**Background**

We supply robot units to builders of car-body welding cells, who bolt them into lines of their own. They want one unit that carries a C-type spot-welding gun along the line: a six-axis arm on a floor track, with the gun fitted. They set it up on an ordinary shop floor and change the gun to suit the job. Volume is 200 units a year.

**Goals**

- Payload 50 kg, gun included; reach 2,050 mm to the wrist centre.
- A full turn about the upright axis, which a cell builder can restrict mechanically.
- Axis speeds 175°/s for the three main axes, then 250, 250 and 355°/s at the wrist.
- Track travel of at least 1.15 m, at 1.5 m/s.
- Gun: 4 kN at the caps, 100 mm opening, 250 mm/s, throat at least 150 mm deep, 8 kA for 4% of the time.
- Build cost of about 50,000 dollars.

**Constraints**

- Floor space 3.0 x 1.4 m at most, for track and carriage at any position, without the arm's swing.
- Complete unit no heavier than 2.2 t, the limit of the builders' lifting gear.
- Controller, 400 V servo amplifiers and welding inverter (500 V, 1 kHz) stand in the cell's cabinet. Cables and hoses arrive at one end of the track.
- Cooling water is supplied at 4 bar and 8 l/min.
- Tool face to ISO 9409-1-100-6-M8; 16 mm electrode caps to ISO 5821.
- IP54 for drives, gearing and electrical connections; weld spatter and dripping water are normal.
- Supply lines to the gun must be replaceable without opening the arm.
- The track must be levelled on site and anchored to the floor.
- If the carriage runs away at full speed, it must be stopped without damage to the arm.

The designer's answer:

**What the reach costs at the shoulder**

The links come first. With the shoulder 150 mm ahead of the upright axis, an upper arm of 870 and a forearm of 1,016 set off by 170, the reach is 150 + 870 + √(1,016² + 170²) = 2,050 mm.

Stretched level, 50 kg at the wrist centre loads the shoulder with 50 × 9.81 × 1.9 = 932 N·m. With the links and the gun's overhang I estimate 2,830 N·m, still to be measured. A 28 N·m motor through 126:1 at 85% gives 2,999 N·m. By that estimate it does without a spring balancer, which suits the cost aim. But 6% in hand is too little to rest on a guess: if the measured load exceeds 2,999 N·m, J2 needs the balancer or a larger drive.

I also consider a parallel link with the elbow drive at the shoulder. It takes at most 30 kg off the elbow, 30 × 9.81 × 0.87 = 256 N·m, but adds a lever, a rod and bearings and limits how far the arm folds back. I keep the drive at the elbow.

The remaining 170 N·m is worth about 9 kg at the wrist centre, and that settles materials. Elbow, forearm and wrist are A356 castings; iron would weigh 2.6 times as much and use up the margin. The upper arm is ductile iron: aluminium of equal stiffness needs about 2.4 times the wall, which takes back the saving. Base and turret are iron too.

**Cables through the joints**

A full turn in a crowded cell makes an outside harness a liability. A motor on the shoulder axis is simplest, but it blocks the way through. I therefore use hollow cycloidal reducers at J1, J2 and J3, with the motors set aside and driving through a spur pair. The J2 motor stands 115 mm off its axis. The pipes leave 77 mm clear at J1 and J2, and 52 mm at J3.

The three wrist motors lie side by side in the elbow housing and drive three concentric shafts. Putting the J5 and J6 motors at the wrist would move 7.2 kg outward by about 0.8 m. That costs 57 N·m, a third of the shoulder's margin, and makes the wrist bulky near the work. The price is three mitre pairs and two gear trains in the wrist's side arm.

**Torque and speed, axis by axis**

- **J1** (127:1) has 3,000 N·m rated and 7,000 peak. Wrist and gun, 84 kg at 2.3 m, make 444 kg·m². They reach 3.05 rad/s in 444 × 3.05 / 7,000 = 0.19 s; the rest of the arm adds to that.
- **J3** (129:1) gives 11 × 129 × 0.85 = 1,206 N·m. The same 84 kg, at 1.30 m from the elbow, ask 1,071. About 130 N·m is left for forearm and elbow, and by estimate they use nearly all of it.
- **J4 and J5** (96.6:1) are held to 250 N·m by their reducers. With 490 N of payload, its centre must stay within about 0.5 m of the J5 axis, or 325 mm beyond the flange, and a little less for the weight of the wrist's own tilting part.
- **J6** (62.9:1) has 150 N·m, so that centre must lie within 0.3 m of its axis.

At full speed the large motors at J1 and J2 turn at about 3,700 rpm and that of J3 at 3,760, against 4,000. The wrist motors need about 4,100 of their 5,000.

The J4 reducer's crossed rollers alone carry wrist and gun: 84 × 9.81 × 0.53 = 437 N·m at rest, and about 1,260 at the drives' peak by estimate.

**Keeping 8 kA off the arm**

At 4% duty, 8 kA heats like 8,000 × √0.04 = 1,600 A. A transformer on the carriage would send that through every joint. At 3.2 A/mm² it needs two 500 mm² conductors, in an elbow pipe of 52 mm that also carries hoses and signals. With a 16 kg transformer on the gun, the arm carries only 150 A, or 30 A in heat, on 16 mm² wires. I accept the 16 kg and place the transformer close to the flange.

A roller-screw servo cylinder closes the gun. Its 115 mm stroke leaves 15 mm for worn caps and the arm's spring. The electrodes stand 367 mm from the flange and the fixed arm's inner face at 200, so the throat is 167 mm deep.

The fixed arm is milled from 24 mm copper-chromium-zirconium plate. Its 64 mm column sees 4,000 × 0.199 = 796 N·m, or 49 MPa in bending; the grooves for the cooling tubes add a few more. The foot is weaker: at its lowest screw it is 55 mm wide with an M10 hole in it, and bending there comes to about 70 MPa. The thread is a notch, so fatigue at this place must be calculated before release, and the foot widened if it falls short. Laminate insulates the arm from its block. A ceramic dowel takes the 4 kN in shear at 4,000 / 78.5 = 51 MPa. The frame is dowelled 7075, with laser-cut plates and milled blocks.

**A track that fits the floor**

For the bed I compare a 60 mm plate, 740 mm wide, with two 180 mm box sections of 12 mm wall. The plate weighs 836 kg and would take the unit past 2.2 t. The two beams weigh 290 kg and are five times as stiff. Between feet 2,080 mm apart they sag about 0.15 mm under the 1,208 kg of carriage, arm and gun. Flat bars welded on top are milled as rail seats, so the cutter never thins the tube.

The rails stand 532 mm apart. J2's peak of 7,000 N·m adds 7,000 / 0.532 / 2 = 6.6 kN a block to 3 kN of weight. That makes 9.6 kN, against roughly 40 kN of dynamic rating for blocks of size 35, so I see no need to spend floor width on a wider gauge.

The same large motor drives a 72 mm pinion on a rack through 10:1. At 1.5 m/s it turns at 3,980 rpm. The rated 4 kN gives about 3 m/s².

A runaway brings 1,360 J from the moving mass, 280 from the rotor and 600 from the drive still pushing, 2,240 J in all. Two 2,040 J buffers at each end take 4,080. The arm sets their stroke. Stopping in 50 mm would mean 1.5² / (2 × 0.05) = 22.5 m/s². With the arm stretched across the track, wrist and gun alone would then put 84 × 22.5 × 2.3 = 4,350 N·m on J1, and with the other links I estimate about 7,300, above its peak of 7,000. A stroke of 75 mm gives 15 m/s² on average and 7,300 × 15 / 22.5 = 4,870 N·m. The buffers are ordered with damping for 1,120 J each, so that they use this whole stroke.

They screw into the end plates and strike bars under the saddle, so the carriage runs out over the bed's ends. Buffers beyond the carriage would take more than the 3 m: 1.24 of carriage, 1.45 of travel with both strokes and 2 × 0.17 of pressed-in buffers make 3.03 m.

**Making 200 a year**

Sand casting suits the hollow links: cores form the cable ways, and there is no permanent mould to pay off. Each joint face carries milling stock. The aluminium castings that take the reducers' class 12.9 screws are heat-treated to T6; the elbow cover stays as cast. Bed and carriage are mostly sawn and laser-cut S235, milled after welding. Gears are hobbed from 16MnCr5 and case-hardened. At J1 the 102 mm pinion runs at π × 0.102 × 3,700 / 60 = 20 m/s, too fast for flanks left like that, so this pair is ground after hardening. The reducers divide the backlash of the spur stages before them by 35 or more.

Motors, reducers, mitre gears, rails, rack, buffers and transformer are bought. One motor type serves the track, J1 and J2, another all three wrist axes, and one reducer both J4 and J5.

**Lines, assembly and service**

Cables and hoses run in an energy chain under a lid beside the bed. The water hoses join below the base, then pass through the arm unbroken to a coupling under the forearm. From there a separate dress pack reaches the gun.

The foot plates are anchored first, and the bed is levelled on its jack screws. Carriage, base with turret, upper arm and elbow follow. The wrist is built on the bench around its shafts and bolted on whole. The diamond pin that clocks a piece on its reducer's output is pressed into that piece before the two meet, so the pressing force doesn't pass the reducer's bearing. The harness goes in before the covers close. Five lubricators feed guide blocks and rack.

**Check against the brief**

- **Payload:** to be tested. By estimate J2 holds it at rest with about 6% in hand and J3 with almost nothing, and the gun's centre has yet to be measured against the limit at J5. The gun takes 48 to 49 kg, so the pull of its supply loop uses up the rest. Catalogue reducers that fit J2 and J3 are rated below the 3,000 and 1,200 N·m I ask, so full load at full reach shortens their life. How far has to be worked out with the supplier before release; if life or torque falls short, these axes need larger drives. The J4 bearing's static rating needs the supplier's confirmation.
- **Reach:** met, 2,050 mm.
- **Full turn:** met, 360°. A dog on the turret meets a stop block if the cell bolts one to the base. That it holds isn't shown: J1's peak alone puts 7,000 / 0.245 = 29 kN on the dog, and the moving arm adds its energy. Dog, block and screws have to be sized for both. J2 has urethane stops; J3 to J6, and J1 without that block, rely on the controller.
- **Axis speeds:** met within the motors' limits.
- **Track:** met, 1.26 m of working travel at 1.5 m/s, with almost no speed in reserve.
- **Gun:** opening 100 mm, speed 250 mm/s and throat 167 mm are met. The 4 kN is met as the cylinder's peak, not its continuous rating: at 2.5 kN continuous, heat allows it for (2.5 / 4)² = 39% of the time, which the cell's weld cycle must respect. Heating at 8 kA is to be tested.
- **Floor space:** met, about 2.7 x 1.24 m with the buffers pressed in.
- **Mass:** met by estimate, about 1.9 t; to be weighed.
- **Cabinet supplies and line entry:** met, with 400 V motors, a 500 V transformer for 1 kHz, and all lines entering at one end of the track.
- **Tool face and caps:** met, with six M8 threads on a 100 mm circle and 16 mm caps F1-16-20.
- **Water flow and IP54:** to be tested.
- **Replaceable gun lines:** met only from the forearm on, where the dress pack changes by itself. Near the ends of the wrist's ranges it flexes on about 30 mm radius where 70 is usual, so a sound bend is missed there and the pack is a wear part. Since it carries 500 V beside water, the controller must be set before release to hold J4 to J6 to the angles at which it keeps 70 mm; these have to be worked out, and cost the wrist some of its range. Missed for the stretch inside the arm: the gun's wires and hoses twist and wear there too, and changing them means opening the covers. To be changed from outside they would have to run along the arm from the carriage on, where a full turn can snag them. Before release I need your answer: would you accept opening the covers for this stretch?
- **Levelling and anchoring:** met, with four jack screws and anchored plates.
- **Runaway stop:** to be tested. The buffers take the energy, 2,240 J against 4,080, and by estimate J1 sees 4,870 N·m on average against its peak of 7,000. The buffers' own peak must stay below 22.5 × 7,000 / 7,300 = 21.6 m/s², which is 1.44 times their average. J2 to J6, where the arm's weight adds to the stop, are still to be calculated.
- **Cost:** not costed, so the 50,000 dollars stay open until parts and hours are priced. Shared motors, no balancer, sand castings and a welded bed serve it.

The first turret and elbow castings should be sectioned at their thick places, where feeding is least certain. All gears made here but the J1 pair run on flanks as hobbed and hardened; grinding them too would be better.

The model doesn't have the limits on J4 to J6 that spare the dress pack.

design.py (build123d, millimetres) builds the pieces and their assembly, and ends with product, the parts list, where each made piece names the folder of its shop programs. Its other words: bodies: what moves as one, the first standing still; joins: how the copies of a body hold; joints: a tree, each at 0 in the pose drawn; stops: copies that meet at the end of a range; couples: gears, screws, belts and cables; order: each copy with the way it comes from, and how far; show: about six seconds of the product at work; stands: false if it is held, hung or bolted down; mounted: what a wall, door or bench holds; slings: cloth or cord fast to two bodies; yearly: how many are made in a year; spec: the ratings, loads, sizes and flows of such a product; drives: what moves each axis; tools: tool points with their payload; harnesses: wires and cables with their ends, holds and runs, cut to length; tolerances: datums, sizes and fits that matter, by piece. Part 1 of 6:

FILE: design.py
"""Six-axis arm of 50 kg payload and 2050 reach on a floor track, with a C-type servo spot-welding gun."""
import functools
import math
from contextlib import contextmanager
from types import SimpleNamespace as Sizes

from build123d import *


# ---------------------------------------------------------------- axes
# Each link is drawn about its own joint: x forward, y to the arm's left, z up.
POSE = dict(J1=-20, J2=30, J3=17, J4=62, J5=78, J6=-28)
# J2 and J3 count forward and down. The range of J3 includes its coupling with J2; the controller limits the two together.
RANGE = dict(J1=(-180, 180), J2=(-90, 135), J3=(-280, 160), J4=(-360, 360), J5=(-125, 125), J6=(-360, 360))
SHOULDER = (150, 565)
UPPER_ARM, ELBOW_OFFSET, FOREARM, FLANGE = 870, 170, 1016, 175
TRAVEL = (-55, 1245)  # from buffer to buffer on one track module; the controller keeps 20 from each
STROKE = 100  # of the gun

# ---------------------------------------------------------------- track and carriage
BED_START, BED_LENGTH = -560, 2400
BED_MID, BED_HALF = BED_START + BED_LENGTH / 2, BED_LENGTH / 2
BEAM, BEAM_WALL, BEAM_Y, BEAM_TOP = 180, 12, 280, 286
BEAM_IN, BEAM_OUT, BEAM_FOOT = BEAM_Y - BEAM / 2, BEAM_Y + BEAM / 2, BEAM_TOP - BEAM
SEAT, RAIL_Y, RAIL_W, RAIL_H, RAIL_LENGTH = 296, 266, 34, 29, 2360
STRIP_Y, STRIP_T = (200, 310), 15  # a flat bar on each beam gives the seats 5 of stock
RAIL_BOLTS = [(80 * k, RAIL_Y) for k in range(-14, 15)]
RACK = Sizes(module=3, teeth=212, side=29, tip=200, pinion=24, middle=200)
RACK_LENGTH = RACK.teeth * RACK.module * math.pi
RACK_BOLTS = [(125 * (k + 0.5), RACK.tip + 19) for k in range(-8, 8)]
CROSS_X, CROSS_W, CROSS_H, CROSS_WALL, CROSS_TOP = (-1040, -345, 345, 1040), 100, 160, 8, 278
DECK_T, DECK_BOLT_Y = 4, 120
SOLE_T, SOLE_Y = 20, (270, 420)
FOOT_X, FOOT_Y, FOOT_PLATE, BOSS_D, BOSS_H, JACK_D, JACK_PITCH = 1040, 435, (230, 200, 15), 130, 70, 72, 4
END_T, BUFFER_Z, BUFFER = 25, 306, Sizes(d=45, pitch=1.5, body=(-126, 19), tip=120, nut=9.5)
END_HEAD = 126  # half the width of the part that carries the buffers: the track pinion passes beside it on their stroke
END_DRAINS, END_DRAIN_D = [(-BEAM_Y, 135), (BEAM_Y, 135)], 26
BUFFERS = [(y, BUFFER_Z) for y in (-60, 60)]  # 2 x 2040 J, against 1360 J of the carriage at full speed, 280 J of its rotor and 600 J of its drive
TRAY_OUT, TRAY_FLOOR, TRAY_T, TRAY_HALF, TRAY_LID_T = 622, 19, 3, 900, 6  # the tray ends short of the floor anchors; its lid bears a fitter
TRAY_BOLTS, LID_SCREWS = [(435 * k, 155) for k in range(-2, 3)], [(290 * k, 252) for k in range(-4, 5)]
EARTH = Sizes(bed=(710, 205), panel=(-62, 37), base=(-285, -60), turret=(76, 392), arm=(48, 58), elbow=(62, 30))  # earth studs
CHAIN = Sizes(y=500, wide=90, high=54, radius=90, bend=-140, fixed=560, moving=-70)  # the lid leaves 27 above the loop for its camber
CHAIN_LOW = TRAY_FLOOR + CHAIN.high / 2
CHAIN_HIGH = CHAIN_LOW + 2 * CHAIN.radius
BLOCK_X, BLOCK_H, BLOCK_BOLTS = 330, 48, (62, 82)  # size 35 flange blocks
SADDLE_Z, SADDLE_T, SADDLE_X, SADDLE_Y, WELD_STOCK = SEAT + BLOCK_H, 21, 617, 340, 4
SADDLE_TOP, SADDLE_UNDER = SADDLE_Z + SADDLE_T, SADDLE_Z - WELD_STOCK
WEB_T, RIB_X, RING_Z, STRIKER_X = 15, 240, 591, (475, 385)
TRACK_ZERO, J1_ZERO, ZERO_PIN = (580, -222), (224, -8), 6  # a pin drops through two holes at the zero of these axes
GUARD = Sizes(y=525, t=6, crest=245, tip=582, knee=470, hem=292)
HOOD = Sizes(start=262, y=305, top=567, hem=395, t=3)
HOOD_BOLTS = [(-270, 415), (270, 415)]
PLATE_TOP, PLATE_T, PLATE_SEAT = 642, 30, 640
PLATE_CORNERS, PLATE_HOLES = ((524, 150), (436, 290)), ((480, 110), (378, 286))
DRIVE_AT = (500, RACK.tip + RACK.module - RACK.module * RACK.pinion / 2)
FELT = Sizes(teeth=18, face=24, axle=12, z=SEAT + 4)  # the pinion that greases the rack
FELT_R, BLOCK_PORT = RACK.module * FELT.teeth / 2, 61
FELT_AT = (385, RACK.tip + RACK.module - FELT_R)
GEARBOX = Sizes(side=150, pilot=110, circle=176, height=156, input=80, shaft=32, ratio=10)

# ---------------------------------------------------------------- bought drives
# Reducers: z = 0 is the output face and the motor side is +z. Bolt rings: circle, count, thread.
MAIN = Sizes(flange=396, body=330, carrier=280, length=95, lip=30, seat=62, case_bolts=(364, 12, 12), out_bolts=(230, 9, 16),
             sleeve=136, bore=90, spigot=100, gear=102, gear_bolts=118, pipe=85, wall=132, ratio=45, sunk=0, dowel=10, through=False)
DRUM = Sizes(**{**vars(MAIN), **dict(flange=344, body=286, carrier=244, case_bolts=(320, 16, 10), out_bolts=(204, 9, 16), ratio=35)})
ELBOW = Sizes(flange=272, body=220, carrier=186, length=72, lip=22, seat=46, case_bolts=(250, 12, 10), out_bolts=(146, 9, 12),
              sleeve=106, bore=66, spigot=74, gear=79, gear_bolts=92, pipe=60, wall=104, ratio=36, sunk=10, dowel=10, through=False)
# The crossed rollers of J4 carry 84 kg at 530 from their plane: 440 N m at rest, and about 1260 with the drives at their peak.
WRIST = Sizes(flange=144, body=114, carrier=104, length=46, lip=3, seat=25, case_bolts=(132, 12, 5), out_bolts=(86, 12, 6),
              sleeve=62, bore=40, hub_bolts=52, ratio=63, dowel=6, through=True)
HAND = Sizes(flange=124, body=96, carrier=88, length=42, lip=3, seat=27, case_bolts=(112, 8, 5), out_bolts=(76, 12, 5),
             sleeve=34, bore=20, ratio=41, sunk=8, dowel=6, through=False)
BULKHEAD, BUSH_SEAT = 16, 24
BARB = Sizes(seat=18, relief=2, high=0.5, play=0.5, land=1, lead=0.3)  # a pipe bush snaps in behind its seat, where the bore is wider by the relief
# Motors: z = 0 is the flange face and the shaft points to -z. Frames 80 and 130 are the usual ones; frame 150 and the shafts' lengths are made to order.
LARGE = Sizes(side=150, length=258, cap=34, flange=18, pilot=110, circle=176, bolt=10, shaft=32, reach=58, key=10)
MEDIUM = Sizes(side=130, length=160, cap=20, flange=14, pilot=110, circle=145, bolt=8, shaft=22, reach=44, key=6)
SMALL = Sizes(side=80, length=156, cap=26, flange=8, pilot=70, circle=90, bolt=5, shaft=16, reach=59, key=5, collar=8)
# Spur stages: module, teeth of pinion and wheel, face width, bearing of the motor from the axis.
J1_STAGE = Sizes(module=3, pinion=34, wheel=96, face=25, angle=180)
J2_STAGE = Sizes(module=2.5, pinion=20, wheel=72, face=25, angle=124)
J3_STAGE = Sizes(module=2, pinion=24, wheel=86, face=20, angle=114)
WRIST_STAGE = Sizes(module=1.5, pinion=30, wheel=46, face=12)
SIDE_STAGE = Sizes(module=2, pinion=39, wheel=51, face=10)
# A mesh has 0.12 module of backlash as cut, of which growth in hardening and the play of the pilots take two thirds at most; the reducers divide the rest by 35 or more.
BACKLASH = 0.06  # a module, on each gear. The hardened flanks of the J1 pair are ground to grade 6; the others are hobbed to size
TIGHT, SNUG, PLAY, WIDE_PLAY = 0.02, 0.01, 0.04, 0.06  # press fit, k5 seat of a ball bearing, pilot, pilot over 150
CORD, GLAND = 1.5, 1.2  # O-rings of motors and cable pipes, and the depth of their steps
FOAM, RUBBER = Sizes(free=1.5, set=1), Sizes(free=1, set=0.8)  # gaskets as cut, and as their covers squeeze them

# ---------------------------------------------------------------- arm
J1_FACE, J1_MOTOR_Z = 190, 400
BASE_HALF, BASE_CORNER, BASE_FOOT, BASE_DECK, BASE_BOLT = 245, 135, 25, 166, (186, 142)
BASE_TURN, BASE_DOWELS = -90, [(-164, 164), (164, -164)]  # a round dowel places the base and a diamond pin clocks it, so any arm fits any plate
BOX_BACK, BOX_HALF, BOX_TOP, PANEL_T = -390, 110, 188, 4
PANEL_IN = BOX_BACK - FOAM.set
PANEL = PANEL_IN - PANEL_T
SOCKETS = dict(power=(-67, 104), weld=(-22, 104), signal=(23, 104))
SOCKET_L = dict(power=85, weld=65, signal=65)  # cut-outs of the heavy-duty sizes 16B and 10B
BOARD_AT, BOARD = (63, 120), (50, 40)
# No water joint lies inside the arm: the hoses start at bulkheads in the carriage's far guard, below the base, and pass the panel unbroken
WATER, HOSE_ENTRY, HOSE_ENTRY_D = [(105, 524), (140, 552)], (65, 50), 30
DRAIN, DRAIN_D = (0, -150), 25  # in the robot plate, under the base's open foot
BATTERY_AT = (-315, 95)
J2_FACE, J2_MOTOR_Y, DRUM_R, DRUM_FACE, DRUM_COVER_R = -142, 105, 182, 58, 135
J3_FACE, HUB_FLOOR, ARM_BACK, ARM_WEB, ARM_WALL = -154, -125, -296, -180, 8
# height, half width, inner and outer face, how far the middle stands forward
ARM_ROWS = [(50, 118, -122, -286, 2), (170, 104, -124, -290, 10), (300, 94, -134, -290, 20), (520, 87, -140, -288, 28), (720, 84, -140, -288, 28), (840, 88, -140, -284, 12)]
ARM_COVERS = {0: 276, UPPER_ARM: 224}
ELBOW_SIDE, ELBOW_TOP, ELBOW_FRONT, ELBOW_WALL = J3_FACE + ELBOW.seat, 258, 266, 8
# x, the left flank, the foot of the flanks, the keel, the corner radius
ELBOW_ROWS = [(90, 140, -2, -14, 18), (125, 134, 34, 2, 20), (165, 123, 76, 32, 23), (215, 113, 96, 51, 27), (269, 108, 102, 56, 30)]
ELBOW_BACK = [(-156, 0, 235), (-40, 0, ELBOW_TOP), (90, 0, ELBOW_TOP)]  # x, inset, roof
LID_CORNER, LID_ANGLE, LID_LONG, LID_Z, LID_HIGH, LID_RIM = (-160, -42), 34.5, 314, (-8, 256), 123, 24
LID_LIP, NICHE_R, NICHE_WALL = 13, 7, 6  # between its screws the cover's rim is cored out to a lip
LID_BOLTS = [(80, 233), (160, 244), (240, 244), *((u, 4) for u in (80, 160, 240)), *((298, z) for z in (28, 92, 156, 220)), *((13, z) for z in (28, 112, 196))]
MOTOR_PLATE_T, COLLAR_D, COLLAR_END, RING_D, RING_END = 14, 178, 335, 162, 360
COLLAR_START = ELBOW_FRONT + MOTOR_PLATE_T
MOTOR_PLATE_BOLTS = [(s * y, z) for s in (-1, 1) for y, z in ((60, 79), (93, -35), (62, -78))]
MOTOR_PLATE_DOWELS = [(-25, 79), (78, -56)]
WRIST_DRIVES = dict(J4=(270, 314), J5=(150, 299), J6=(30, 284))  # bearing of the motor, x of its gears
TUBE_D, FLARE_D, FOREARM_END, J4_FACE, POCKET_X = 118, 158, 752, 755, 718
FOREARM_BOSS, BOSS_TOP, BOSSES = Plane((0, 0, 0), (1, 0, 0), (0, -1, -1)), 63, [(386, 0), (636, 0)]  # for the dress plate
J5_FACE, SIDE_FLOOR, SIDE_FACE, SIDE_COVER_T, CROSS_AXIS, TILT_SKIRT = -25, -77, -108, 8, -180, -44
SIDE_OUT = SIDE_FACE - RUBBER.set - SIDE_COVER_T
J5_PLANE, J6_PLANE = -80, -94  # the two gear trains in the side arm
SIDE_BOLTS = [(-230, 0), (66, 30), (66, -30)] + [(x, s * z) for s in (-1, 1) for x, z in ((-195, 48), (-135, 53), (-42, 62))]
SIDE_CLAMP = (40, 0)  # ahead of the spindle's end
J6_FACE = 163
TOOL = Sizes(circle=100, count=6, bolt=8, dowel=8, pilot=63)  # ISO 9409-1-100-6-M8

# ---------------------------------------------------------------- gun: x out of the flange, the electrodes toward -z
GUN_HALF, GUN_PLATE, ADAPTER_T, ELECTRODE_X, GUIDE_X, WELD_Z, GUN_ARM_T = 44, 10, 20, 367, 319, -585, 24
HANGER_TOP = [(10, -39), (10, 0), (10, 39)]
HANGER_MID, HANGER_LOW = [(x, z) for x in (133, 177) for z in (-18, 38)], [(216, -18), (216, 38)]
FOOT_BOLTS, BLOCK_SIDE_BOLTS = [(244, -5), (244, 42)], [(320, -78), (320, -120), (320, -160)]
CYLINDER_BOLTS, MANIFOLD_BOLTS = [(352, -148), (386, -148)], [(215, 234), (305, 234)]
# Dowels locate each joint from the adapter to the fixed arm, so that the caps come back to their place after a refit
ADAPTER_PINS, HANGER_PINS, BLOCK_PINS, CYLINDER_PINS = [(10, -51), (10, 51)], [(216, -29), (216, 26)], [(320, -99), (264, -162)], [(369, -148)]
GUN_PIN, GUN_ARM_PINS, GUN_CLAMP = 6, [(0, -215), (0, -251)], (296, 44)
GUN_ARM_FOOT, GUN_ARM_BOLTS, TIP_BOLTS = 248, [(0, -197), (0, -233), (0, -269)], [(345, -648.5), (350, -623)]
COOLING, TIP_PORTS = (154, -280), dict(flow=-656, back=-641)  # where the tubes of the fixed arm start, and the z at which they reach the electrode
CYLINDER_PLUGS, MANIFOLD_PORTS, MANIFOLD_Z = [(348, 34), (371, 34), (394, 34)], [(268, 14), (298, -14)], (222, 246)
MANIFOLD_SPARES = [(211 + 18 * k, 22) for k in range(3)]  # screws blank the threads for further hose clips

# ---------------------------------------------------------------- standard threads: pitch, clearance hole, head, key
METRIC = {3: (0.5, 3.4, 5.5, 2.5), 4: (0.7, 4.5, 7, 3), 5: (0.8, 5.5, 8.5, 4), 6: (1, 6.6, 10, 5), 8: (1.25, 9, 13, 6),
          10: (1.5, 11, 16, 8), 12: (1.75, 13.5, 18, 10), 16: (2, 17.5, 24, 14)}
KEY_DEPTH = {3: (1.8, 1.4), 4: (2.5, 1.8), 5: (3, 2.3), 6: (3.5, 2.8), 10: (5, 3.3)}  # DIN 6885, in shaft and hub
KEY_PLAY = {5: 0.06, 6: 0.06, 10: 0.08}  # keyways that go onto a bought drive's key are D10, the free fit of DIN 6885
EDGE_BREAK, FLAME_BREAK = 0.5, 1  # chamfers on the long cut edges that a hand meets; the other edges are broken by hand before coating
KEY_LENGTH, DOWEL_L = 10, {6: 16, 8: 16, 10: 24, 12: 40}
DIAMOND = Sizes(over=0.02, under=0.02, land=0.2, waist=0.7)  # the shank of a diamond pin is p6 and its head f7; land and waist are shares of its diameter

# ================================================================ features
# A "side" is the way a face looks ("+Y") and a "level" its coordinate. Points on it are (y, z), (x, z) or (x, y).
CUT, KEEP, MIDDLE = Mode.SUBTRACT, Mode.INTERSECT, [(0, 0)]
DOWN = (Align.CENTER, Align.CENTER, Align.MAX)
FEATURES, _open = {}, [[]]


def piece(make):
    """Builds a piece once, and keeps the list of its blank and machined features."""
    @functools.cache
    @functools.wraps(make)
    def build():
        _open.append([])
        part = make()
        FEATURES[make.__name__] = _open.pop()
        return part
    return build


def note(kind, **sizes):
    _open[-1].append(Sizes(kind=kind, **sizes))


def spot(side, level, at=(0, 0)):
    if isinstance(side, Plane):
        return side.from_local_coords((at[0], -at[1], level))
    return Vector({"X": (level, *at), "Y": (at[0], level, at[1]), "Z": (*at, level)}[side[-1]])


def way(side):
    return side.z_dir if isinstance(side, Plane) else spot(side, -1 if side[0] == "-" else 1)


def on(side, level, at=(0, 0), turn=0):
    """The place of a round piece whose own z looks to that side."""
    return Location(Plane(spot(side, level, at), spot(side, 0, (1, 0)) - spot(side, 0), way(side))) * Rot(0, 0, turn)


def paper(side, level, at=(0, 0)):
    u, v = (spot(side, 0, p) - spot(side, 0) for p in ((1, 0), (0, 1)))
    return Plane(spot(side, level, at), u, u.cross(v))


def polar(r, angle, at=(0, 0)):
    return at[0] + r * math.cos(math.radians(angle)), at[1] + r * math.sin(math.radians(angle))


def ring(circle, count, at=(0, 0), start=0):
    return [polar(circle / 2, start + 360 * k / count, at) for k in range(count)]


def grid(long, wide, at=(0, 0)):
    return [(at[0] + a * long / 2, at[1] + b * wide / 2) for a, b in ((-1, -1), (1, -1), (1, 1), (-1, 1))]


def box(u0, u1, v0, v1, r=0):
    return [(u0, v0, r), (u1, v0, r), (u1, v1, r), (u0, v1, r)]


def square(side, r=0):
    return box(-side / 2, side / 2, -side / 2, side / 2, r)


def swung(corners, angle):
    return [(*polar(math.hypot(u, v), math.degrees(math.atan2(v, u)) + angle), *r) for u, v, *r in corners]


def eightfold(*points):
    """Points of one eighth, mirrored and repeated all round."""
    quarter = [*points, *((v, u, *r) for u, v, *r in reversed(points))]
    return [p for k in range(4) for p in swung(quarter, 90 * k)]


def figure(outline, holes=(), windows=()):
    """A sketch from a diameter or from corners (u, v, radius), less holes (points, diameter) and windows."""
    if isinstance(outline, list) and sum(a[0] * b[1] - a[1] * b[0] for a, b in zip(outline, outline[1:] + outline[:1])) < 0:
        outline = outline[::-1]
    with BuildSketch() as sketch:
        if isinstance(outline, Sketch):
            add(outline)
        elif isinstance(outline, list):
            Polygon(*(c[:2] for c in outline), align=None)
            for u, v, r in (c for c in outline if len(c) > 2 and c[2]):
                fillet(sketch.vertices().sort_by_distance((u, v, 0))[0], r)
        else:
            Circle(outline / 2)
        for points, d in holes:
            with Locations(*points):
                Circle(d / 2, mode=CUT)
        for window in windows:
            add(figure(window), mode=CUT)
    return sketch.sketch


def pad(side, a, b, outline, at=(0, 0), mode=Mode.ADD):
    extrude(paper(side, a, at) * figure(outline), abs(b - a), dir=(spot(side, b) - spot(side, a)).normalized(), mode=mode)


def spun(side, profile, at=(0, 0), mode=Mode.ADD):
    """Revolves corners (radius, level, fillet) about the axis through at."""
    axis, across = spot(side, 1), spot(side, 0, (1, 0))
    revolve(Plane(spot(side, 0, at), across, across.cross(axis)) * figure(profile), Axis(spot(side, 0, at), axis), mode=mode)


def blend(side, rows, ruled=False, mode=Mode.ADD):
    loft([paper(side, level) * figure(outline) for level, outline in rows], ruled=ruled, mode=mode)


def plate(side, a, b, outline, holes=(), windows=()):
    """A blank of one outline: sheet, plate or a length of section."""
    sketch = figure(outline, holes, windows)
    note("plate", side=side, levels=sorted((a, b)), sketch=sketch)
    pad(side, a, b, sketch)


def turned(profile, edge=0.5):
    """A blank turned about z, with its outer corners chamfered as lead-ins. The profile runs anticlockwise."""
    points = []
    for before, corner, after in zip(profile[-1:] + profile, profile, profile[1:] + profile[:1]):
        a, b = (Vector(*corner) - Vector(*before)).normalized(), (Vector(*after) - Vector(*corner)).normalized()
        if edge and corner[0] and a.cross(b).Z > 0.99 and min(math.dist(corner, before), math.dist(corner, after)) > 1.9 * edge:
            points += [(corner[0] - a.X * edge, corner[1] - a.Y * edge), (corner[0] + b.X * edge, corner[1] + b.Y * edge)]
        else:
            points.append(corner)
    note("turned", profile=points)
    spun("Z", points)


def folded(side, a, b, line, t):
    """A strip of thickness t folded along a middle line, with an inner radius of 1.5 t."""
    legs = [(Vector(*q) - Vector(*p)).normalized() for p, q in zip(line, line[1:])]
    faces = {1: [], -1: []}
    for point, before, after in zip(line, legs[:1] + legs, legs + legs[-1:]):
        mitre = Vector(0, 0, 1).cross(before + after) * (t / 2 / (1 + before.dot(after)))
        for hand, face in faces.items():
            bend = hand * before.cross(after).Z
            face.append((point[0] + hand * mitre.X, point[1] + hand * mitre.Y, 0 if abs(bend) < 1e-6 else (1.5 if bend > 0 else 2.5) * t))
    note("folded", side=side, levels=(a, b), line=line, t=t, radius=1.5 * t)
    pad(side, a, b, faces[-1] + faces[1][::-1])


def sink(side, level, points, d, depth, pilot=None):
    """Round holes; pilot: the diameter and depth of a narrower one that goes on below each."""
    with BuildPart() as hole:
        Cylinder(d / 2, depth, align=DOWN)
        if pilot:
            Cylinder(pilot[0] / 2, pilot[1], align=DOWN)
    with Locations(*(on(side, level, p) for p in points)):
        add(hole.part, mode=CUT)


def drill(side, level, points, d, depth, blind=False, ream=False):
    note("hole", side=side, level=level, points=points, d=d, depth=depth, blind=blind, ream=ream)
    sink(side, level, points, d, depth)


def clear(side, level, points, m, depth, head=0):
    """Clearance holes for screws of thread m, counterbored head deep."""
    drill(side, level, points, METRIC[m][1], depth)
    if head:
        note("counterbore", side=side, level=level, points=points, d=METRIC[m][2] + 1.5, depth=head)
        sink(side, level, points, METRIC[m][2] + 1.5, head)


def tap(side, level, points, m, depth, blind=True):
    note("thread", side=side, level=level, points=points, d=m, depth=depth, blind=blind)
    sink(side, level, points, m, depth, (round(m - METRIC[m][0], 1), depth + 2 * METRIC[m][0]) if blind else None)


def recess(side, top, floor, outline, at=(0, 0), cored=0, lead=0, fit=False):
    """A milled face, pocket or bore from top down to floor. cored: the diameter that is open already; lead: its lead-in chamfer."""
    note("recess", side=side, top=top, floor=floor, outline=outline, at=at, cored=cored, lead=lead, fit=fit or bool(lead))
    pad(side, top, floor, outline, at, CUT)
    if lead:
        with Locations(on(side, top, at)):
            Cone(outline / 2, outline / 2 + lead, lead, align=DOWN, mode=CUT)


def dowel_hole(side, level, points, d, spare=0):
    drill(side, level, points, d, DOWEL_L[d] / 2 + spare, blind=True, ream=True)


def zero_hole(side, level, at):
    """A gauge with two pins enters this hole and its mate across the joint at the joint's zero"""
    drill(side, level, [at], 4, 5, blind=True, ream=True)


def radial(angle):
    """The side that looks away from the z axis at this angle."""
    return Plane((0, 0, 0), (*polar(1, angle - 90), 0), (*polar(1, angle), 0))


def round_edge(side, level, a, b, r, pilot=8):
    """Rounds a stretch of an edge, with run-outs; the metal lies left of the way from a to b."""
    along, (p, q) = (Vector(*b) - Vector(*a)).normalized(), (spot(side, level, at) for at in (a, b))
    off = spot(side, 0, (along.Y, -along.X)) * (pilot / 2 + 0.1) + way(side) * (0.1 - r)
    note("edge", side=side, ends=(p + off, q + off), away=spot(side, 0, (along.Y, -along.X)), r=r, d=pilot + 2 * r)
    section = figure(box(0, pilot / 2 + r, 0, r + 1), [([(pilot / 2 + r, 0)], 2 * r)])
    inward = spot(side, 0, (-along.Y, along.X))
    faces = [Plane(end + off, inward, inward.cross(way(side))) * section for end in (p, q)]
    extrude(faces[0], (q - p).length, dir=(q - p).normalized(), mode=CUT)
    for face, end, out in zip(faces, (p, q), (p - q, q - p)):
        revolve(face, Axis(end + off, inward.cross(out)), 90, mode=CUT)


def broad_faces(builder, axis):
    """The upper and the lower face of a plate."""
    faces = builder.faces().filter_by(axis).sort_by(axis)
    return faces[-1], faces[0]


def outline_edges(builder, axis):
    return [edge for face in broad_faces(builder, axis) for edge in face.outer_wire().edges()]


def break_edges(edges, size=EDGE_BREAK):
    """Chamfers cut edges that lie level."""
    note("bevel", wires=Wire.combine(edges), size=size)
    chamfer(edges, size)


def break_faces(builder, axis, rims=1):
    """Chamfers the longest rims of a plate's upper face, then those of its lower one."""
    for k in range(2):
        break_edges(broad_faces(builder, axis)[k].wires().sort_by(SortBy.LENGTH)[-rims:].edges())


def sunk_heads(side, level, points, m):
    """The heads of a bought unit's own screws, in their counterbores."""
    head, key = METRIC[m][2:]
    floor = level + (3 if side[0] == "-" else -3)
    with BuildSketch() as gaps:
        with Locations(*points):
            Circle(head / 2 + 1)
            Circle(head / 2, mode=CUT)
            RegularPolygon(key / 2, 6, major_radius=False)
    pad(side, level, floor, gaps.sketch, mode=CUT)


def seat_size(d):
    return d + SNUG


def key_width(d):
    """The shafts of the wrist carry 13 N m at most and are hollow, so their keys are small."""
    return 3 if d <= 22 else 4


def keyseat(d, z):
    w = key_width(d)
    with BuildSketch() as slot:
        SlotOverall(KEY_LENGTH, w, rotation=90)
    recess("+X", d / 2 + 0.5, d / 2 - KEY_DEPTH[w][0], slot.sketch, (0, z), fit=True)


def keyway(d, key, z0, z1, free=False):
    w, to = key + KEY_PLAY[key] if free else key, d / 2 + KEY_DEPTH[key][1]
    note("keyway", w=w, to=to, levels=(z0, z1))
    pad("Z", z0, z1, box(0, to, -w / 2, w / 2), mode=CUT)


def teeth(module, count, z0, z1):
    """Cuts involute gaps of 20 degrees round a blank, the first one on +x."""
    pitch, angle = module * count / 2, math.radians(20)
    base, root, tip = pitch * math.cos(angle), pitch - 1.25 * module, pitch + 1.05 * module
    involute = lambda a: math.tan(a) - a
    half = lambda r: math.degrees((math.pi / 2 + BACKLASH) / count - involute(angle) + involute(math.acos(min(base / r, 1))))
    start = max(base, root + 0.3 * module)
    flank = [polar(r, half(r)) for r in (start, (start + tip) / 2, tip)]
    floor = polar(root, half(root) - math.degrees((0.15 if count < 60 else 0.07) * module / root))
    with BuildSketch() as gap:
        with BuildLine():
            ThreePointArc(*flank)
            ThreePointArc(*((x, -y) for x, y in flank))
            Polyline(flank[0], floor, (floor[0], -floor[1]), (flank[0][0], -flank[0][1]))
            Polyline(flank[2], (tip + module, 0), (flank[2][0], -flank[2][1]))
        make_face()
    with BuildSketch(Plane.XY.offset(z0)) as gaps:
        with PolarLocations(0, count):
            add(gap.sketch)
    note("teeth", module=module, count=count, levels=(z0, z1))
    extrude(gaps.sketch, z1 - z0, dir=(0, 0, 1), mode=CUT)


def centres(stage):
    return stage.module * (stage.pinion + stage.wheel) / 2


def case_bolts(unit, at=(0, 0)):
    """The wrist reducers have four groups of three, the others an even ring."""
    circle, count, _ = unit.case_bolts
    return [polar(circle / 2, 90 * k + a, at) for k in range(4) for a in (-11, 0, 11)] if unit.through else ring(circle, count, at)


def out_bolts(unit, at=(0, 0)):
    """The rings of twelve in the wrist leave out the two places on x."""
    points = ring(*unit.out_bolts[:2], at)
    return points[1:6] + points[7:] if len(points) == 12 else points


def out_dowel(unit, at=(0, 0)):
    return [polar(unit.out_bolts[0] / 2, 180, at)]


def motor_bolts(motor, at=(0, 0)):
    return ring(motor.circle, 4, at, 45)


def motor_seat(side, level, depth, motor, at, cored=0):
    """The bore for a motor's pilot, under the step for its O-ring."""
    down = 1 if side[0] == "-" else -1
    recess(side, level, level + down * GLAND, motor.pilot + 4, at, cored=cored)
    recess(side, level + down * GLAND, level + down * depth, motor.pilot + PLAY, at, cored=cored, lead=0.5)


J1_MOTOR, J2_MOTOR, J3_MOTOR = (polar(centres(s), s.angle, at) for s, at in ((J1_STAGE, (0, 0)), (J2_STAGE, SHOULDER), (J3_STAGE, (0, 0))))
J1_SEAT, J2_SEAT, J3_MOTOR_Y = J1_FACE + MAIN.seat, J2_FACE + MAIN.seat, J3_FACE + ELBOW.wall + BULKHEAD
WRIST_MOTORS = {axis: polar(centres(WRIST_STAGE), angle) for axis, (angle, _) in WRIST_DRIVES.items()}
COLLAR_BOLTS = [polar(71, 90 + 120 * k + a) for k in range(3) for a in (-22, 0, 22)]
TUBE_BOLTS = ring(98, 8, start=22.5)
LID = Plane((*LID_CORNER, 0), (*polar(1, LID_ANGLE), 0), (*polar(1, LID_ANGLE + 90), 0))


# ================================================================ track, drawn about the middle of the bed
def seat_bolts(far):
    return RAIL_BOLTS + [(x + RACK.middle, y) for x, y in RACK_BOLTS] * far


def beam(far):
    with BuildPart() as tube:
        plate("X", -BED_HALF, BED_HALF, box(BEAM_IN, BEAM_OUT, BEAM_FOOT, BEAM_TOP, 2 * BEAM_WALL),
              windows=[box(BEAM_IN + BEAM_WALL, BEAM_OUT - BEAM_WALL, BEAM_FOOT + BEAM_WALL, BEAM_TOP - BEAM_WALL, BEAM_WALL)])
        tap("+Z", BEAM_TOP, seat_bolts(far), 8, BEAM_WALL, blind=False)
        if far:
            tap("+Y", BEAM_OUT, [*TRAY_BOLTS, *LID_SCREWS, EARTH.bed], 8, BEAM_WALL, blind=False)
    return tube.part


def seat_strip(far):
    """The rail lies against the shoulder that the cut leaves; its threads run on into the beam."""
    top = BEAM_TOP + STRIP_T
    with BuildPart() as strip:
        plate("X", -BED_HALF, BED_HALF, box(*STRIP_Y, BEAM_TOP, top))
        recess("+Z", top, SEAT, box(-BED_HALF - 14, BED_HALF + 14, BEAM_IN, RAIL_Y + RAIL_W / 2, 11), fit=True)
        tap("+Z", SEAT, seat_bolts(far), 8, SEAT - BEAM_TOP, blind=False)
        if not far:
            drill("+Z", SEAT, [(BED_MID - TRACK_ZERO[0], -TRACK_ZERO[1])], ZERO_PIN, SEAT - BEAM_TOP, ream=True)
    return strip.part


@piece
def make_near_strip():
    return seat_strip(far=False)


@piece
def make_far_strip():
    return seat_strip(far=True)


@piece
def make_near_beam():
    return beam(far=False)


@piece
def make_far_beam():
    return beam(far=True)


@piece
def make_cross_member():
    with BuildPart() as tube:
        plate("Y", -BEAM_IN, BEAM_IN, box(-CROSS_W / 2, CROSS_W / 2, CROSS_TOP - CROSS_H, CROSS_TOP, 2 * CROSS_WALL),
              windows=[box(CROSS_WALL - CROSS_W / 2, CROSS_W / 2 - CROSS_WALL, CROSS_TOP - CROSS_H + CROSS_WALL, CROSS_TOP - CROSS_WALL, CROSS_WALL)])
        tap("+Z", CROSS_TOP, [(0, -DECK_BOLT_Y), (0, DECK_BOLT_Y)], 6, CROSS_WALL, blind=False)
    return tube.part


@piece
def make_sole():
    feet = [(-FOOT_X, FOOT_Y), (FOOT_X, FOOT_Y)]
    with BuildSketch() as outline:
        add(figure(box(-BED_HALF, BED_HALF, *SOLE_Y)))
        with Locations(*feet):
            Circle(BOSS_D / 2 + 4)
    with BuildPart() as sole:
        plate("Z", BEAM_FOOT - SOLE_T, BEAM_FOOT, outline.sketch, [(feet, JACK_D + 4)])
        break_faces(sole, Axis.Z)
    return sole.part


@piece
def make_end_plate():
    half = [(BEAM_OUT, BEAM_FOOT - SOLE_T), (BEAM_OUT, BEAM_TOP, 20), (END_HEAD, BEAM_TOP, 20), (END_HEAD, BUFFER_Z + 30, 8)]
    with BuildPart() as end:
        plate("X", 0, END_T, half + [(-y, *rest) for y, *rest in reversed(half)], [(END_DRAINS, END_DRAIN_D), (BUFFERS, BUFFER.d)])  # the buffers' holes are threaded
        break_edges(outline_edges(end, Axis.X))
    return end.part


@piece
def make_foot_boss():
    with BuildPart() as boss:  # thread M72 x 4
        turned([(JACK_D / 2, 0), (BOSS_D / 2, 0), (BOSS_D / 2, BOSS_H + 14), (54, BOSS_H + 14), (54, BOSS_H), (JACK_D / 2, BOSS_H)], 2)
    return boss.part


JACK_THREAD, JACK_SEAT, JACK_TOP, LOCK_T = 68, 121, 226, 20


@piece
def make_jack_screw():
    r, t = JACK_D / 2, FOOT_PLATE[2]
    with BuildPart() as jack:
        turned([(0, t), (r, t), (r, JACK_THREAD - 8), (r - 3, JACK_THREAD - 8), (r - 3, JACK_THREAD), (r, JACK_THREAD), (r, JACK_TOP - 30),
                (28, JACK_TOP - 26), (28, JACK_TOP), (0, JACK_TOP)], 0)
        drill("+X", 28, [(0, JACK_TOP - 13)], 12, 56)  # for a tommy bar
        clear("+Z", JACK_TOP, MIDDLE, 12, JACK_TOP - JACK_SEAT + 2, head=JACK_TOP - JACK_SEAT)  # once level, it is screwed down to its plate
        clear("-Z", t, MIDDLE, 12, JACK_SEAT - t)
    return jack.part


@piece
def make_lock_ring():
    with BuildPart() as lock:
        turned([(JACK_D / 2, 0), (52, 0), (52, LOCK_T), (JACK_D / 2, LOCK_T)], 1)
        drill("+Z", LOCK_T, ring(89, 4), 6, 8, blind=True)
    return lock.part


@piece
def make_foot_plate():
    long, wide, t = FOOT_PLATE
    with BuildPart() as foot:
        plate("Z", 0, t, box(-long / 2, long / 2, -wide / 2, wide / 2, 3), [(grid(long - 70, wide - 60), 24)])
        tap("+Z", t, MIDDLE, 12, t, blind=False)
    return foot.part


DECK_BOLTS = [(x, s * DECK_BOLT_Y) for x in CROSS_X for s in (-1, 1)]


@piece
def make_deck():
    with BuildPart() as deck:
        plate("Z", CROSS_TOP, CROSS_TOP + DECK_T, box(2 - BED_HALF, BED_HALF - 2, -BEAM_IN - 6, BEAM_IN + 6, 2), [(DECK_BOLTS, 7)])
    return deck.part


@piece
def make_chain_tray():
    inner, outer, floor = BEAM_OUT + TRAY_T / 2, TRAY_OUT - TRAY_T / 2, TRAY_FLOOR - TRAY_T / 2
    with BuildPart() as tray:  # steps out round the sole
        folded("X", -TRAY_HALF, TRAY_HALF, [(inner, 175), (inner, 122), (SOLE_Y[1] + 6, 122), (SOLE_Y[1] + 6, floor), (outer, floor), (outer, 120)], TRAY_T)
        rims = tray.faces().filter_by(Plane.XY).sort_by(SortBy.AREA)[:2]
        break_edges(rims.edges())
        clear("+Y", BEAM_OUT + TRAY_T, TRAY_BOLTS, 8, TRAY_T)
        for points, m in ((CHAIN_BOLTS, 6), ([*TRAY_CLAMPS, EARTH_CLAMP], 8)):
            clear("+Z", TRAY_FLOOR, [(x - BED_MID, y) for x, y in points], m, TRAY_T)
    return tray.part


@piece
def make_tray_lid():
    inner, top = BEAM_OUT + TRAY_LID_T / 2, BEAM_TOP - TRAY_LID_T / 2
    with BuildPart() as lid:
        folded("X", -BED_HALF, BED_HALF, [(inner, 220), (inner, top), (TRAY_OUT, top)], TRAY_LID_T)
        break_edges(lid.edges().filter_by(Axis.X).group_by(Axis.Y)[-1])
        break_edges(lid.edges().filter_by(Axis.X).group_by(Axis.Z)[0])
        clear("+Y", BEAM_OUT + TRAY_LID_T, LID_SCREWS, 8, TRAY_LID_T)
    return lid.part


def rail_section(gap=0):
    half = [(RAIL_W / 2 + gap, -gap), (RAIL_W / 2 + gap, 9), (12 + gap, 13), (12 + gap, 17), (RAIL_W / 2 + gap, 22), (RAIL_W / 2 + gap, 26), (14 + gap, RAIL_H + gap)]
    return half + [(-y, z) for y, z in reversed(half)]


@piece
def make_rail():
    with BuildPart() as rail:
        pad("X", -RAIL_LENGTH / 2, RAIL_LENGTH / 2, rail_section(), (RAIL_Y, SEAT))
        clear("+Z", SEAT + RAIL_H, RAIL_BOLTS, 8, RAIL_H, head=10)
    return rail.part


@piece
def make_guide_block():
    with BuildPart() as block:
        pad("Z", 8, BLOCK_H - 3, box(-69, 69, -34, 34, 3))
        pad("Z", 31, BLOCK_H, box(-53, 53, -50, 50))
        for at in ring(2 * BLOCK_PORT, 2):  # grease ports, which seal against the saddle
            pad("Z", BLOCK_H - 3, BLOCK_H, figure(13, [(MIDDLE, 4)]), at)
        pad("X", -70, 70, rail_section(0.04), mode=CUT)
        tap("+Z", BLOCK_H, grid(*BLOCK_BOLTS), 10, 17, blind=False)
    return block.part


@piece
def make_rack():
    m, slope = RACK.module, math.tan(math.radians(20))
    half = m * (math.pi / 2 + BACKLASH) / 2
    gap = [(-half - m * slope, 0), (half + m * slope, 0), (half - 1.25 * m * slope, 2.25 * m), (1.25 * m * slope - half, 2.25 * m)]
    with BuildPart() as rack:
        with BuildSketch(Plane.XY.offset(SEAT)):
            flanks = [(x + (k + 0.5) * m * math.pi - RACK_LENGTH / 2, y + RACK.tip) for k in range(RACK.teeth) for x, y in (gap[0], gap[3], gap[2], gap[1])]
            Polygon((-RACK_LENGTH / 2, RACK.tip), *flanks, (RACK_LENGTH / 2, RACK.tip), (RACK_LENGTH / 2, RACK.tip + RACK.side), (-RACK_LENGTH / 2, RACK.tip + RACK.side), align=None)
        extrude(amount=RACK.side)
        clear("+Z", SEAT + RACK.side, RACK_BOLTS, 8, RACK.side, head=10)
    return rack.part


def stud(m, length):
    note("stud", d=m, length=length)
    pad("Z", -length, 0, m)


@piece
def make_buffer():
    with BuildPart() as buffer:
        pad("Z", *BUFFER.body, BUFFER.d)
        pad("Z", 0, BUFFER.tip, 13)
        pad("Z", BUFFER.tip - 12, BUFFER.tip, 35)
    return buffer.part


@piece
def make_buffer_nut():
    with BuildPart() as nut:
        pad("Z", 0, BUFFER.nut, figure(57, [(MIDDLE, BUFFER.d), (ring(58, 4), 5)]))
    return nut.part


@piece
def make_felt_pinion():
    with BuildPart() as wheel:
        pad("Z", FELT.z - SADDLE_UNDER, FELT.z + FELT.face - SADDLE_UNDER, figure(2 * (FELT_R + RACK.module), [(MIDDLE, FELT.axle + 0.1)]))
        teeth(RACK.module, FELT.teeth, FELT.z - SADDLE_UNDER, 0)
    return wheel.part


@piece
def make_felt_axle():
    low = FELT.z - SADDLE_UNDER - 0.1
    with BuildPart() as axle:  # grease runs down its bore and out into the felt
        stud(8, 12)
        pad("Z", 0, -low - FELT.face - 0.2, ring(22, 6))
        pad("Z", 0, -low, FELT.axle)
        pad("Z", -low, 3 - low, 20)
        pad("Z", -12, -low - 10, 4, mode=CUT)
        pad("X", -FELT.axle, FELT.axle, 3, (0, -low - 12), CUT)
    return axle.part


@piece
def make_lubricator():
    with BuildPart() as cartridge:
        stud(8, 10)
        pad("Z", 0, 18, ring(15, 6))
        spun("Z", [(0, 18), (6, 18), (26, 32), (26, 100), (22, 104), (0, 104)])
        pad("Z", -10, 18, 4, mode=CUT)
    return cartridge.part


CHAIN_ARM_TOP, CHAIN_CLAMP, CHAIN_LEG = CHAIN_HIGH - CHAIN.high / 2, 30, TRAY_OUT + 16
CHAIN_BOLTS, BRACKET_BOLTS = ([(x, CHAIN.y + s * 32) for s in (-1, 1)] for x in (CHAIN.fixed - 14, CHAIN.moving + 45))
TRAY_CLAMPS = [(CHAIN.fixed + CHAIN_CLAMP + 450 * k, CHAIN.y) for k in range(3)]
EARTH_CLAMP = (TRAY_CLAMPS[-1][0], CHAIN.y + 45)


@piece
def make_energy_chain():
    def band(half, over=0):
        with BuildSketch() as run:
            with BuildLine():
                bend = ThreePointArc((CHAIN.bend, CHAIN_LOW), (CHAIN.bend - CHAIN.radius, CHAIN_LOW + CHAIN.radius), (CHAIN.bend, CHAIN_HIGH))
                Line((CHAIN.fixed + over, CHAIN_LOW), bend @ 0)
                Line(bend @ 1, (CHAIN.moving + over, CHAIN_HIGH))
            trace(line_width=2 * half)
        return run.sketch
    with BuildPart() as chain:  # its links are drawn as one run
        pad("Y", CHAIN.y - CHAIN.wide / 2, CHAIN.y + CHAIN.wide / 2, band(CHAIN.high / 2))
        pad("Y", CHAIN.y - CHAIN.wide / 2 + 6, CHAIN.y + CHAIN.wide / 2 - 6, band(CHAIN.high / 2 - 4, 1), mode=CUT)
        with Locations(*((x, CHAIN.y, CHAIN_LOW + CHAIN.high / 2) for x in range(CHAIN.fixed - 14, CHAIN.bend + 20, -56))):
            Box(36, CHAIN.wide - 12, 12, mode=CUT)
        clear("+Z", TRAY_FLOOR + 4, CHAIN_BOLTS, 6, 4)
    return chain.part


@piece
def make_chain_bracket():
    half, h, at = CHAIN.wide / 2, CHAIN.high / 2, (CHAIN.moving, CHAIN.y)
    with BuildPart() as bracket:
        pad("Z", CHAIN_ARM_TOP, CHAIN_ARM_TOP + 4, figure(box(18, 55, -half - 1, half + 1), windows=[box(10, 42, -26, 26, 3)]), at)
        for s in (-1, 1):
            pad("Y", CHAIN.y + s * (half + 0.5), CHAIN.y + s * (half + 4.5), [(-40, -h, 26), (55, -h), (55, 8 - h), (10, h, 10), (-40, h, 26)], (CHAIN.moving, CHAIN_HIGH))
        clear("+Z", CHAIN_ARM_TOP + 4, BRACKET_BOLTS, 6, 4)
    return bracket.part


# ================================================================ carriage
BLOCKS = grid(2 * BLOCK_X, 2 * RAIL_Y)
SADDLE_BOLTS = [p for at in BLOCKS for p in grid(*BLOCK_BOLTS, at)]
GEARBOX_BOLTS, SADDLE_CLAMP = grid(170, 120, DRIVE_AT), (170, 170)
GREASE_POINTS = [FELT_AT, *grid(2 * (BLOCK_X + BLOCK_PORT), 2 * RAIL_Y)]  # a lubricator on the saddle feeds each
CABLE_WINDOW = box(-100, 100, 405, 475, 20)
# Two screws push the gearbox toward the rack, by up to MESH_PLAY either way, until the mesh has 0.05 of backlash
MESH_PLAY, MESH_LUG_Y, MESH_SCREW_L, MESH_SCREWS = 1.25, 55, 45, [(DRIVE_AT[0] + s * 86, SADDLE_TOP + 9) for s in (-1, 1)]

@piece
def make_saddle():
    half = [(SADDLE_X, HOOD.y - 8, 5), (450, HOOD.y - 8, 20), (420, SADDLE_Y, 0), (-420, SADDLE_Y, 0)]
    t = SADDLE_TOP - SADDLE_UNDER
    with BuildPart() as saddle:
        plate("Z", SADDLE_UNDER, SADDLE_TOP, half + [(x, -y, r) for x, y, r in reversed(half)], windows=[box(-190, 190, -200, 110, 40)])
        for at in BLOCKS:  # the far blocks lie against a reference edge
            recess("-Z", SADDLE_UNDER, SADDLE_Z, box(-74, 74, -60, 50 if at[1] > 0 else 60, 11), at, fit=at[1] > 0)
        recess("-Z", SADDLE_UNDER, SADDLE_TOP, GEARBOX.pilot + 2 * MESH_PLAY, DRIVE_AT)
        clear("-Z", SADDLE_Z, SADDLE_BOLTS, 10, SADDLE_T)
        tap("-Z", SADDLE_UNDER, GEARBOX_BOLTS, 10, t, blind=False)
        tap("-Z", SADDLE_UNDER, [SADDLE_CLAMP, *GREASE_POINTS], 8, t, blind=False)
        drill("-Z", SADDLE_UNDER, [TRACK_ZERO], ZERO_PIN, t, ream=True)
    return saddle.part


@piece
def make_mesh_lug():
    with BuildPart() as lug:
        plate("Y", MESH_LUG_Y, MESH_LUG_Y + WEB_T, box(-10, 10, SADDLE_TOP, SADDLE_TOP + 20))
        tap("-Y", MESH_LUG_Y, [(0, MESH_SCREWS[0][1])], 8, WEB_T, blind=False)
    return lug.part


def guard_outline():
    half = [(GUARD.tip, GUARD.hem, 2), (GUARD.tip, GUARD.knee, 15), (GUARD.crest, RING_Z, 15)]
    return half + [(-x, z, r) for x, z, r in reversed(half)]


@piece
def make_cheek():
    with BuildPart() as cheek:
        plate("Y", 0, WEB_T, guard_outline(), windows=[box(-190, 190, 400, 520, 30)])
    return cheek.part


@piece
def make_rib():
    with BuildPart() as rib:
        plate("X", -WEB_T / 2, WEB_T / 2, box(-SADDLE_Y, SADDLE_Y, SADDLE_TOP, RING_Z), windows=[box(-250, 250, 390, 530, 30)])
    return rib.part


STRIKER = Sizes(long=60, high=52, half=110)


@piece
def make_striker():
    with BuildPart() as striker:  # a solid bar, for up to 40 kN from the buffers
        plate("Y", -STRIKER.half, STRIKER.half, box(-STRIKER.long, 0, SADDLE_UNDER - STRIKER.high, SADDLE_UNDER))
    return striker.part


@piece
def make_hood_post():
    with BuildPart() as post:
        plate("X", -WEB_T, 0, box(-20, 20, SADDLE_TOP, HOOD_BOLTS[0][1] + 20, 2))
        tap("+X", 0, [(0, HOOD_BOLTS[0][1])], 8, WEB_T, blind=False)
    return post.part


GUARD_SLOT, GUARD_HOLES, GUARD_HOLE_D = box(-130, 220, 453, 500, 3), [(-190, 446), (272, 446)], 14
CHAIN_ARM_BOLTS = [(CHAIN.moving + dx, 388) for dx in (-30, 5, 40)]


def side_guard(far):
    with BuildPart() as guard:
        plate("Y", 0, GUARD.t, guard_outline(), [(GUARD_HOLES, GUARD_HOLE_D)] + [(WATER, 16.5)] * far, [GUARD_SLOT])
        break_faces(guard, Axis.Y, rims=2)
        if far:
            tap("+Y", GUARD.t, CHAIN_ARM_BOLTS, 6, GUARD.t, blind=False)
    return guard.part


@piece
def make_near_guard():
    return side_guard(far=False)


@piece
def make_far_guard():
    return side_guard(far=True)


SLOPE_W = GUARD.y - GUARD.t - SADDLE_Y - WEB_T


@piece
def make_guard_slope():
    h = GUARD.t / 2
    with BuildPart() as slope:
        folded("Y", -SLOPE_W / 2, SLOPE_W / 2, [(130, RING_Z - h), (GUARD.crest, RING_Z - h), (GUARD.tip - h, GUARD.knee - 2), (GUARD.tip - h, GUARD.hem)], GUARD.t)
        drill("+X", GUARD.tip, [(0, 345)], 20, GUARD.t)
    return slope.part


@piece
def make_top_ring():
    with BuildPart() as top:
        plate("Z", RING_Z, PLATE_TOP - PLATE_T + WELD_STOCK, eightfold(*((u - 16, v - 8, 100) for u, v in PLATE_CORNERS)), [(MIDDLE, 600), (SADDLE_BOLTS + GEARBOX_BOLTS[::3], 24)], [CABLE_WINDOW])
        for start in (0, 180):  # one half is faced while the other is clamped
            with BuildSketch(mode=Mode.PRIVATE) as half:
                SlotArc(Edge.make_circle(418, start_angle=start, end_angle=start + 180), 244)
            recess("+Z", PLATE_TOP - PLATE_T + WELD_STOCK, PLATE_TOP - PLATE_T, half.sketch)
        tap("+Z", PLATE_TOP - PLATE_T, eightfold(*PLATE_HOLES), 16, PLATE_TOP - PLATE_T - RING_Z, blind=False)
    return top.part


@piece
def make_robot_plate():
    with BuildPart() as top:
        plate("Z", PLATE_TOP - PLATE_T, PLATE_TOP, eightfold(*((*corner, 120) for corner in PLATE_CORNERS)), windows=[CABLE_WINDOW])
        recess("+Z", PLATE_TOP, PLATE_SEAT, 566)
        recess("+Z", PLATE_TOP, PLATE_SEAT, box(-122, 122, 230, 402, 11))
        clear("+Z", PLATE_TOP, eightfold(*PLATE_HOLES), 16, PLATE_T, head=17)
        tap("+Z", PLATE_SEAT, eightfold(BASE_BOLT), 16, PLATE_T - 2, blind=False)
        recess("+Z", PLATE_SEAT, PLATE_TOP - PLATE_T, DRAIN_D, DRAIN)
        dowel_hole("+Z", PLATE_SEAT, swung(BASE_DOWELS, BASE_TURN), 12)
        upper, under = broad_faces(top, Axis.Z)
        break_edges(upper.inner_wires().edges() + under.inner_wires().sort_by(SortBy.LENGTH)[-1].edges())
        break_edges(outline_edges(top, Axis.Z), FLAME_BREAK)
    return top.part


@piece
def make_hood():
    y, top = HOOD.y - HOOD.t / 2, HOOD.top - HOOD.t / 2
    with BuildPart() as hood:
        folded("X", HOOD.start, SADDLE_X, [(-y, HOOD.hem), (-y, top), (y, top), (y, HOOD.hem)], HOOD.t)
    return hood.part


@piece
def make_hood_end():
    with BuildPart() as end:
        plate("X", SADDLE_X, SADDLE_X + HOOD.t, [(-HOOD.y, HOOD.hem, 2), (HOOD.y, HOOD.hem, 2), (HOOD.y, HOOD.top, 7.5), (-HOOD.y, HOOD.top, 7.5)], [(HOOD_BOLTS, 9)])
    return end.part


LEG_CLAMP = (CHAIN.moving + CHAIN_CLAMP, CHAIN_HIGH + 20)


@piece
def make_chain_arm():
    h = GUARD.t / 2
    with BuildPart() as arm:
        folded("X", CHAIN.moving - 45, CHAIN.moving + 55, [(CHAIN.y - 45, CHAIN_ARM_TOP - h), (CHAIN_LEG, CHAIN_ARM_TOP - h), (CHAIN_LEG, 350), (GUARD.y + h, 350), (GUARD.y + h, 408)], GUARD.t)
        clear("+Y", GUARD.y + GUARD.t, CHAIN_ARM_BOLTS, 6, GUARD.t)
        clear("+Z", CHAIN_ARM_TOP, [(CHAIN.moving + CHAIN_CLAMP, CHAIN.y)], 8, GUARD.t)
        clear("+Y", CHAIN_LEG + h, [LEG_CLAMP], 8, GUARD.t)
        tap("-Z", CHAIN_ARM_TOP - GUARD.t, BRACKET_BOLTS, 6, GUARD.t, blind=False)
    return arm.part


# ================================================================ arm castings
# Each has a skin (the outside as cast, with stock on its faces) and a room (what the cores form).
STOCK = 3
PANEL_OUTLINE, PANEL_WINDOW, PANEL_BOLTS = box(-108, 108, 4, 184, 6), box(-86, 86, 26, 158, 10), grid(196, 160, (0, 94))
BATTERY_BOLTS, STOP_BOSS = grid(100, 130, BATTERY_AT), (180, 12)
STOP_SEAT, STOP_BOLTS = 166, [(203, -10), (203, 34)]
RIB_FACE, RIB_BOLTS = 244, [(29, 55), (29, 122)]  # two screws blank the threads for a limit switch
BASE_CLAMP, TURRET_CLAMP, ELBOW_CLAMP = (-240, 0), (70, 470), (50, 60)


@functools.cache
def base_skin():
    with BuildPart() as skin:
        foot = lambda inset: eightfold((BASE_HALF - inset, BASE_CORNER - inset / 2, 30))
        blend("Z", [(-STOCK, foot(0)), (BASE_FOOT + 3, foot(1)), (75, eightfold((196, 98, 110))), (125, eightfold((168, 70, 150))),
                    (J1_FACE + 6, eightfold((162, 67, 152)))], ruled=True)
        for angle in range(45, 360, 90):  # bolt pockets
            blend("Z", [(BASE_FOOT + STOCK, swung(box(204, 330, -66, 66, 18), angle)), (130, swung(box(186, 330, -84, 84, 18), angle))], mode=CUT)
        spun("Z", [(0, 10), (62, 10), (56, STOP_SEAT + 2, 5), (0, STOP_SEAT + 2)], STOP_BOSS)
        blend("Z", [(10, box(200, 244, 18, 40, 6)), (142, box(200, 241, 20, 38, 6))])
        for at in RIB_BOLTS:
            pad("X", 230, RIB_FACE, 20, at)
        blend("Z", [(-STOCK, box(BOX_BACK - STOCK, -120, -BOX_HALF - 5, BOX_HALF + 5, 8)), (BOX_TOP, box(BOX_BACK - STOCK, -120, -BOX_HALF - 1, BOX_HALF + 1, 8))])
    return skin.part


@functools.cache
def base_room():
    with BuildPart() as room:
        blend("Z", [(-40, eightfold((222, 48, 30))), (BASE_FOOT, eightfold((220, 47, 30))), (75, eightfold((178, 76, 60))), (122, eightfold((150, 62, 120))),
                    (BASE_DECK - STOCK, eightfold((146, 60, 120)))], ruled=True)
        pad("X", BOX_BACK + 22, -100, box(-98, 98, 12, 160, 12))
        pad("X", BOX_BACK - 40, -300, PANEL_WINDOW)
        spun("Z", [(0, -40), (44, -40), (41, 136, 15), (0, 136)], STOP_BOSS)
        pad("Z", 100, J1_FACE + 40, MAIN.pipe - 9)
    return room.part


@piece
def make_base():
    with BuildPart() as base:
        add(base_skin())
        add(base_room(), mode=CUT)
        recess("-Z", BASE_DECK - STOCK, BASE_DECK, 270, cored=70)
        for x0, x1 in ((-110, BASE_HALF + 15), (BOX_BACK - 20, -20)):
            recess("-Z", -STOCK, 0, box(x0, x1, -BASE_HALF - 15, BASE_HALF + 15, 42))
        recess("+Z", J1_FACE + 6, J1_FACE + 3, 350, cored=70)
        recess("+Z", J1_FACE + 3, J1_FACE, MAIN.carrier + WIDE_PLAY, cored=70, lead=0.5)
        recess("+Z", J1_FACE, BASE_DECK, MAIN.pipe, cored=70, fit=True)
        recess("+Z", J1_FACE, BASE_DECK + BARB.seat, MAIN.pipe + BARB.relief, cored=MAIN.pipe)
        clear("+Z", J1_FACE, out_bolts(MAIN), 16, J1_FACE - BASE_DECK)
        dowel_hole("+Z", J1_FACE, out_dowel(MAIN), MAIN.dowel)
        clear("+Z", BASE_FOOT + STOCK, eightfold(BASE_BOLT), 16, BASE_FOOT + STOCK, head=STOCK)
        drill("-Z", 0, BASE_DOWELS, 12, BASE_FOOT + STOCK, ream=True)
        recess("+Z", STOP_SEAT + 2, STOP_SEAT, box(-4, 70, -68, 68, 11), STOP_BOSS)  # seat and threads for a cell's stop block
        tap("+Z", STOP_SEAT, STOP_BOLTS, 16, 20)
        drill("+Z", STOP_SEAT, [J1_ZERO], ZERO_PIN, 10, blind=True, ream=True)
        tap("+X", RIB_FACE, RIB_BOLTS, 10, 14)
        tap("-Z", 0, [BASE_CLAMP, EARTH.base], 8, 12, blind=False)
        recess("-X", BOX_BACK - STOCK, BOX_BACK, box(-135, 135, -20, BOX_TOP + 20, 42))
        tap("-X", BOX_BACK, PANEL_BOLTS, 6, 14)
        recess("-Y", -BOX_HALF - 6, -BOX_HALF, box(-64, 64, -80, 80, 11), BATTERY_AT)
        tap("-Y", -BOX_HALF, BATTERY_BOLTS[::2], 5, 9)
        drill("-Y", -BOX_HALF, [BATTERY_AT], 16, 13)
    return base.part


COLUMN = [(4, 742, 14), (168, 742, 14), (168, 580, 12), (138, 570, 12), (114, 325), (-96, 325), (-96, 492, 20), (4, 578, 20)]
PORT_WINDOW = [(-58, 372, 12), (86, 372, 12), (104, 542, 12), (28, 542, 12), (-40, 476, 12)]
PORT_BOLTS = [(122, 556), (102, 358), (-84, 358), (-84, 482), (20, 556)]
DRUM_COVER_BOLTS = [polar(DRUM_COVER_R - 10, a, SHOULDER) for a in (-80, -10, 60)]
DRUM_PLUGS = [polar(153, a, SHOULDER) for a in (74, -82)]
SKIRT_PLUG, SKIRT_INLET = ("+Z", 343, [(-66, -154)]), (radial(143), 210, [(0, 310)])  # grease out and in
TURRET_LUGS = (63, 106, 138, -63, -106, -138)  # for transport brackets
PINION_BEARING = Sizes(bore=50, outside=72, wide=12, y=9)  # carries the J2 pinion close to its teeth
# One degree past each limit of J2 the upper arm meets a urethane pad on the turret: with its lug at the rear, with its own flank forward.
# The drive's peak is 28 and 40 kN there, which is 12 MPa at most and squeezes the pads by a sixth
STOP_X, OVERRUN, STOP_PAD_T, STOP_PAD_BACK, STOP_PAD_BOLTS = 14, 1, 30, 5, [(-20, 0), (20, 0)]
STOP_LUG = Sizes(top=-97, low=216, high=296, half=28, flare=7)  # flare: the angle at which its flanks spread
# touch: the middle of the pad's face on the upper arm; lean: the slope of the arm there
STOPS = dict(Rear=Sizes(hand=-1, long=88, wide=34, touch=(-19, -114, 256), lean=STOP_LUG.flare), Forward=Sizes(hand=1, long=60, wide=60, touch=(115, -210, 174), lean=-1))
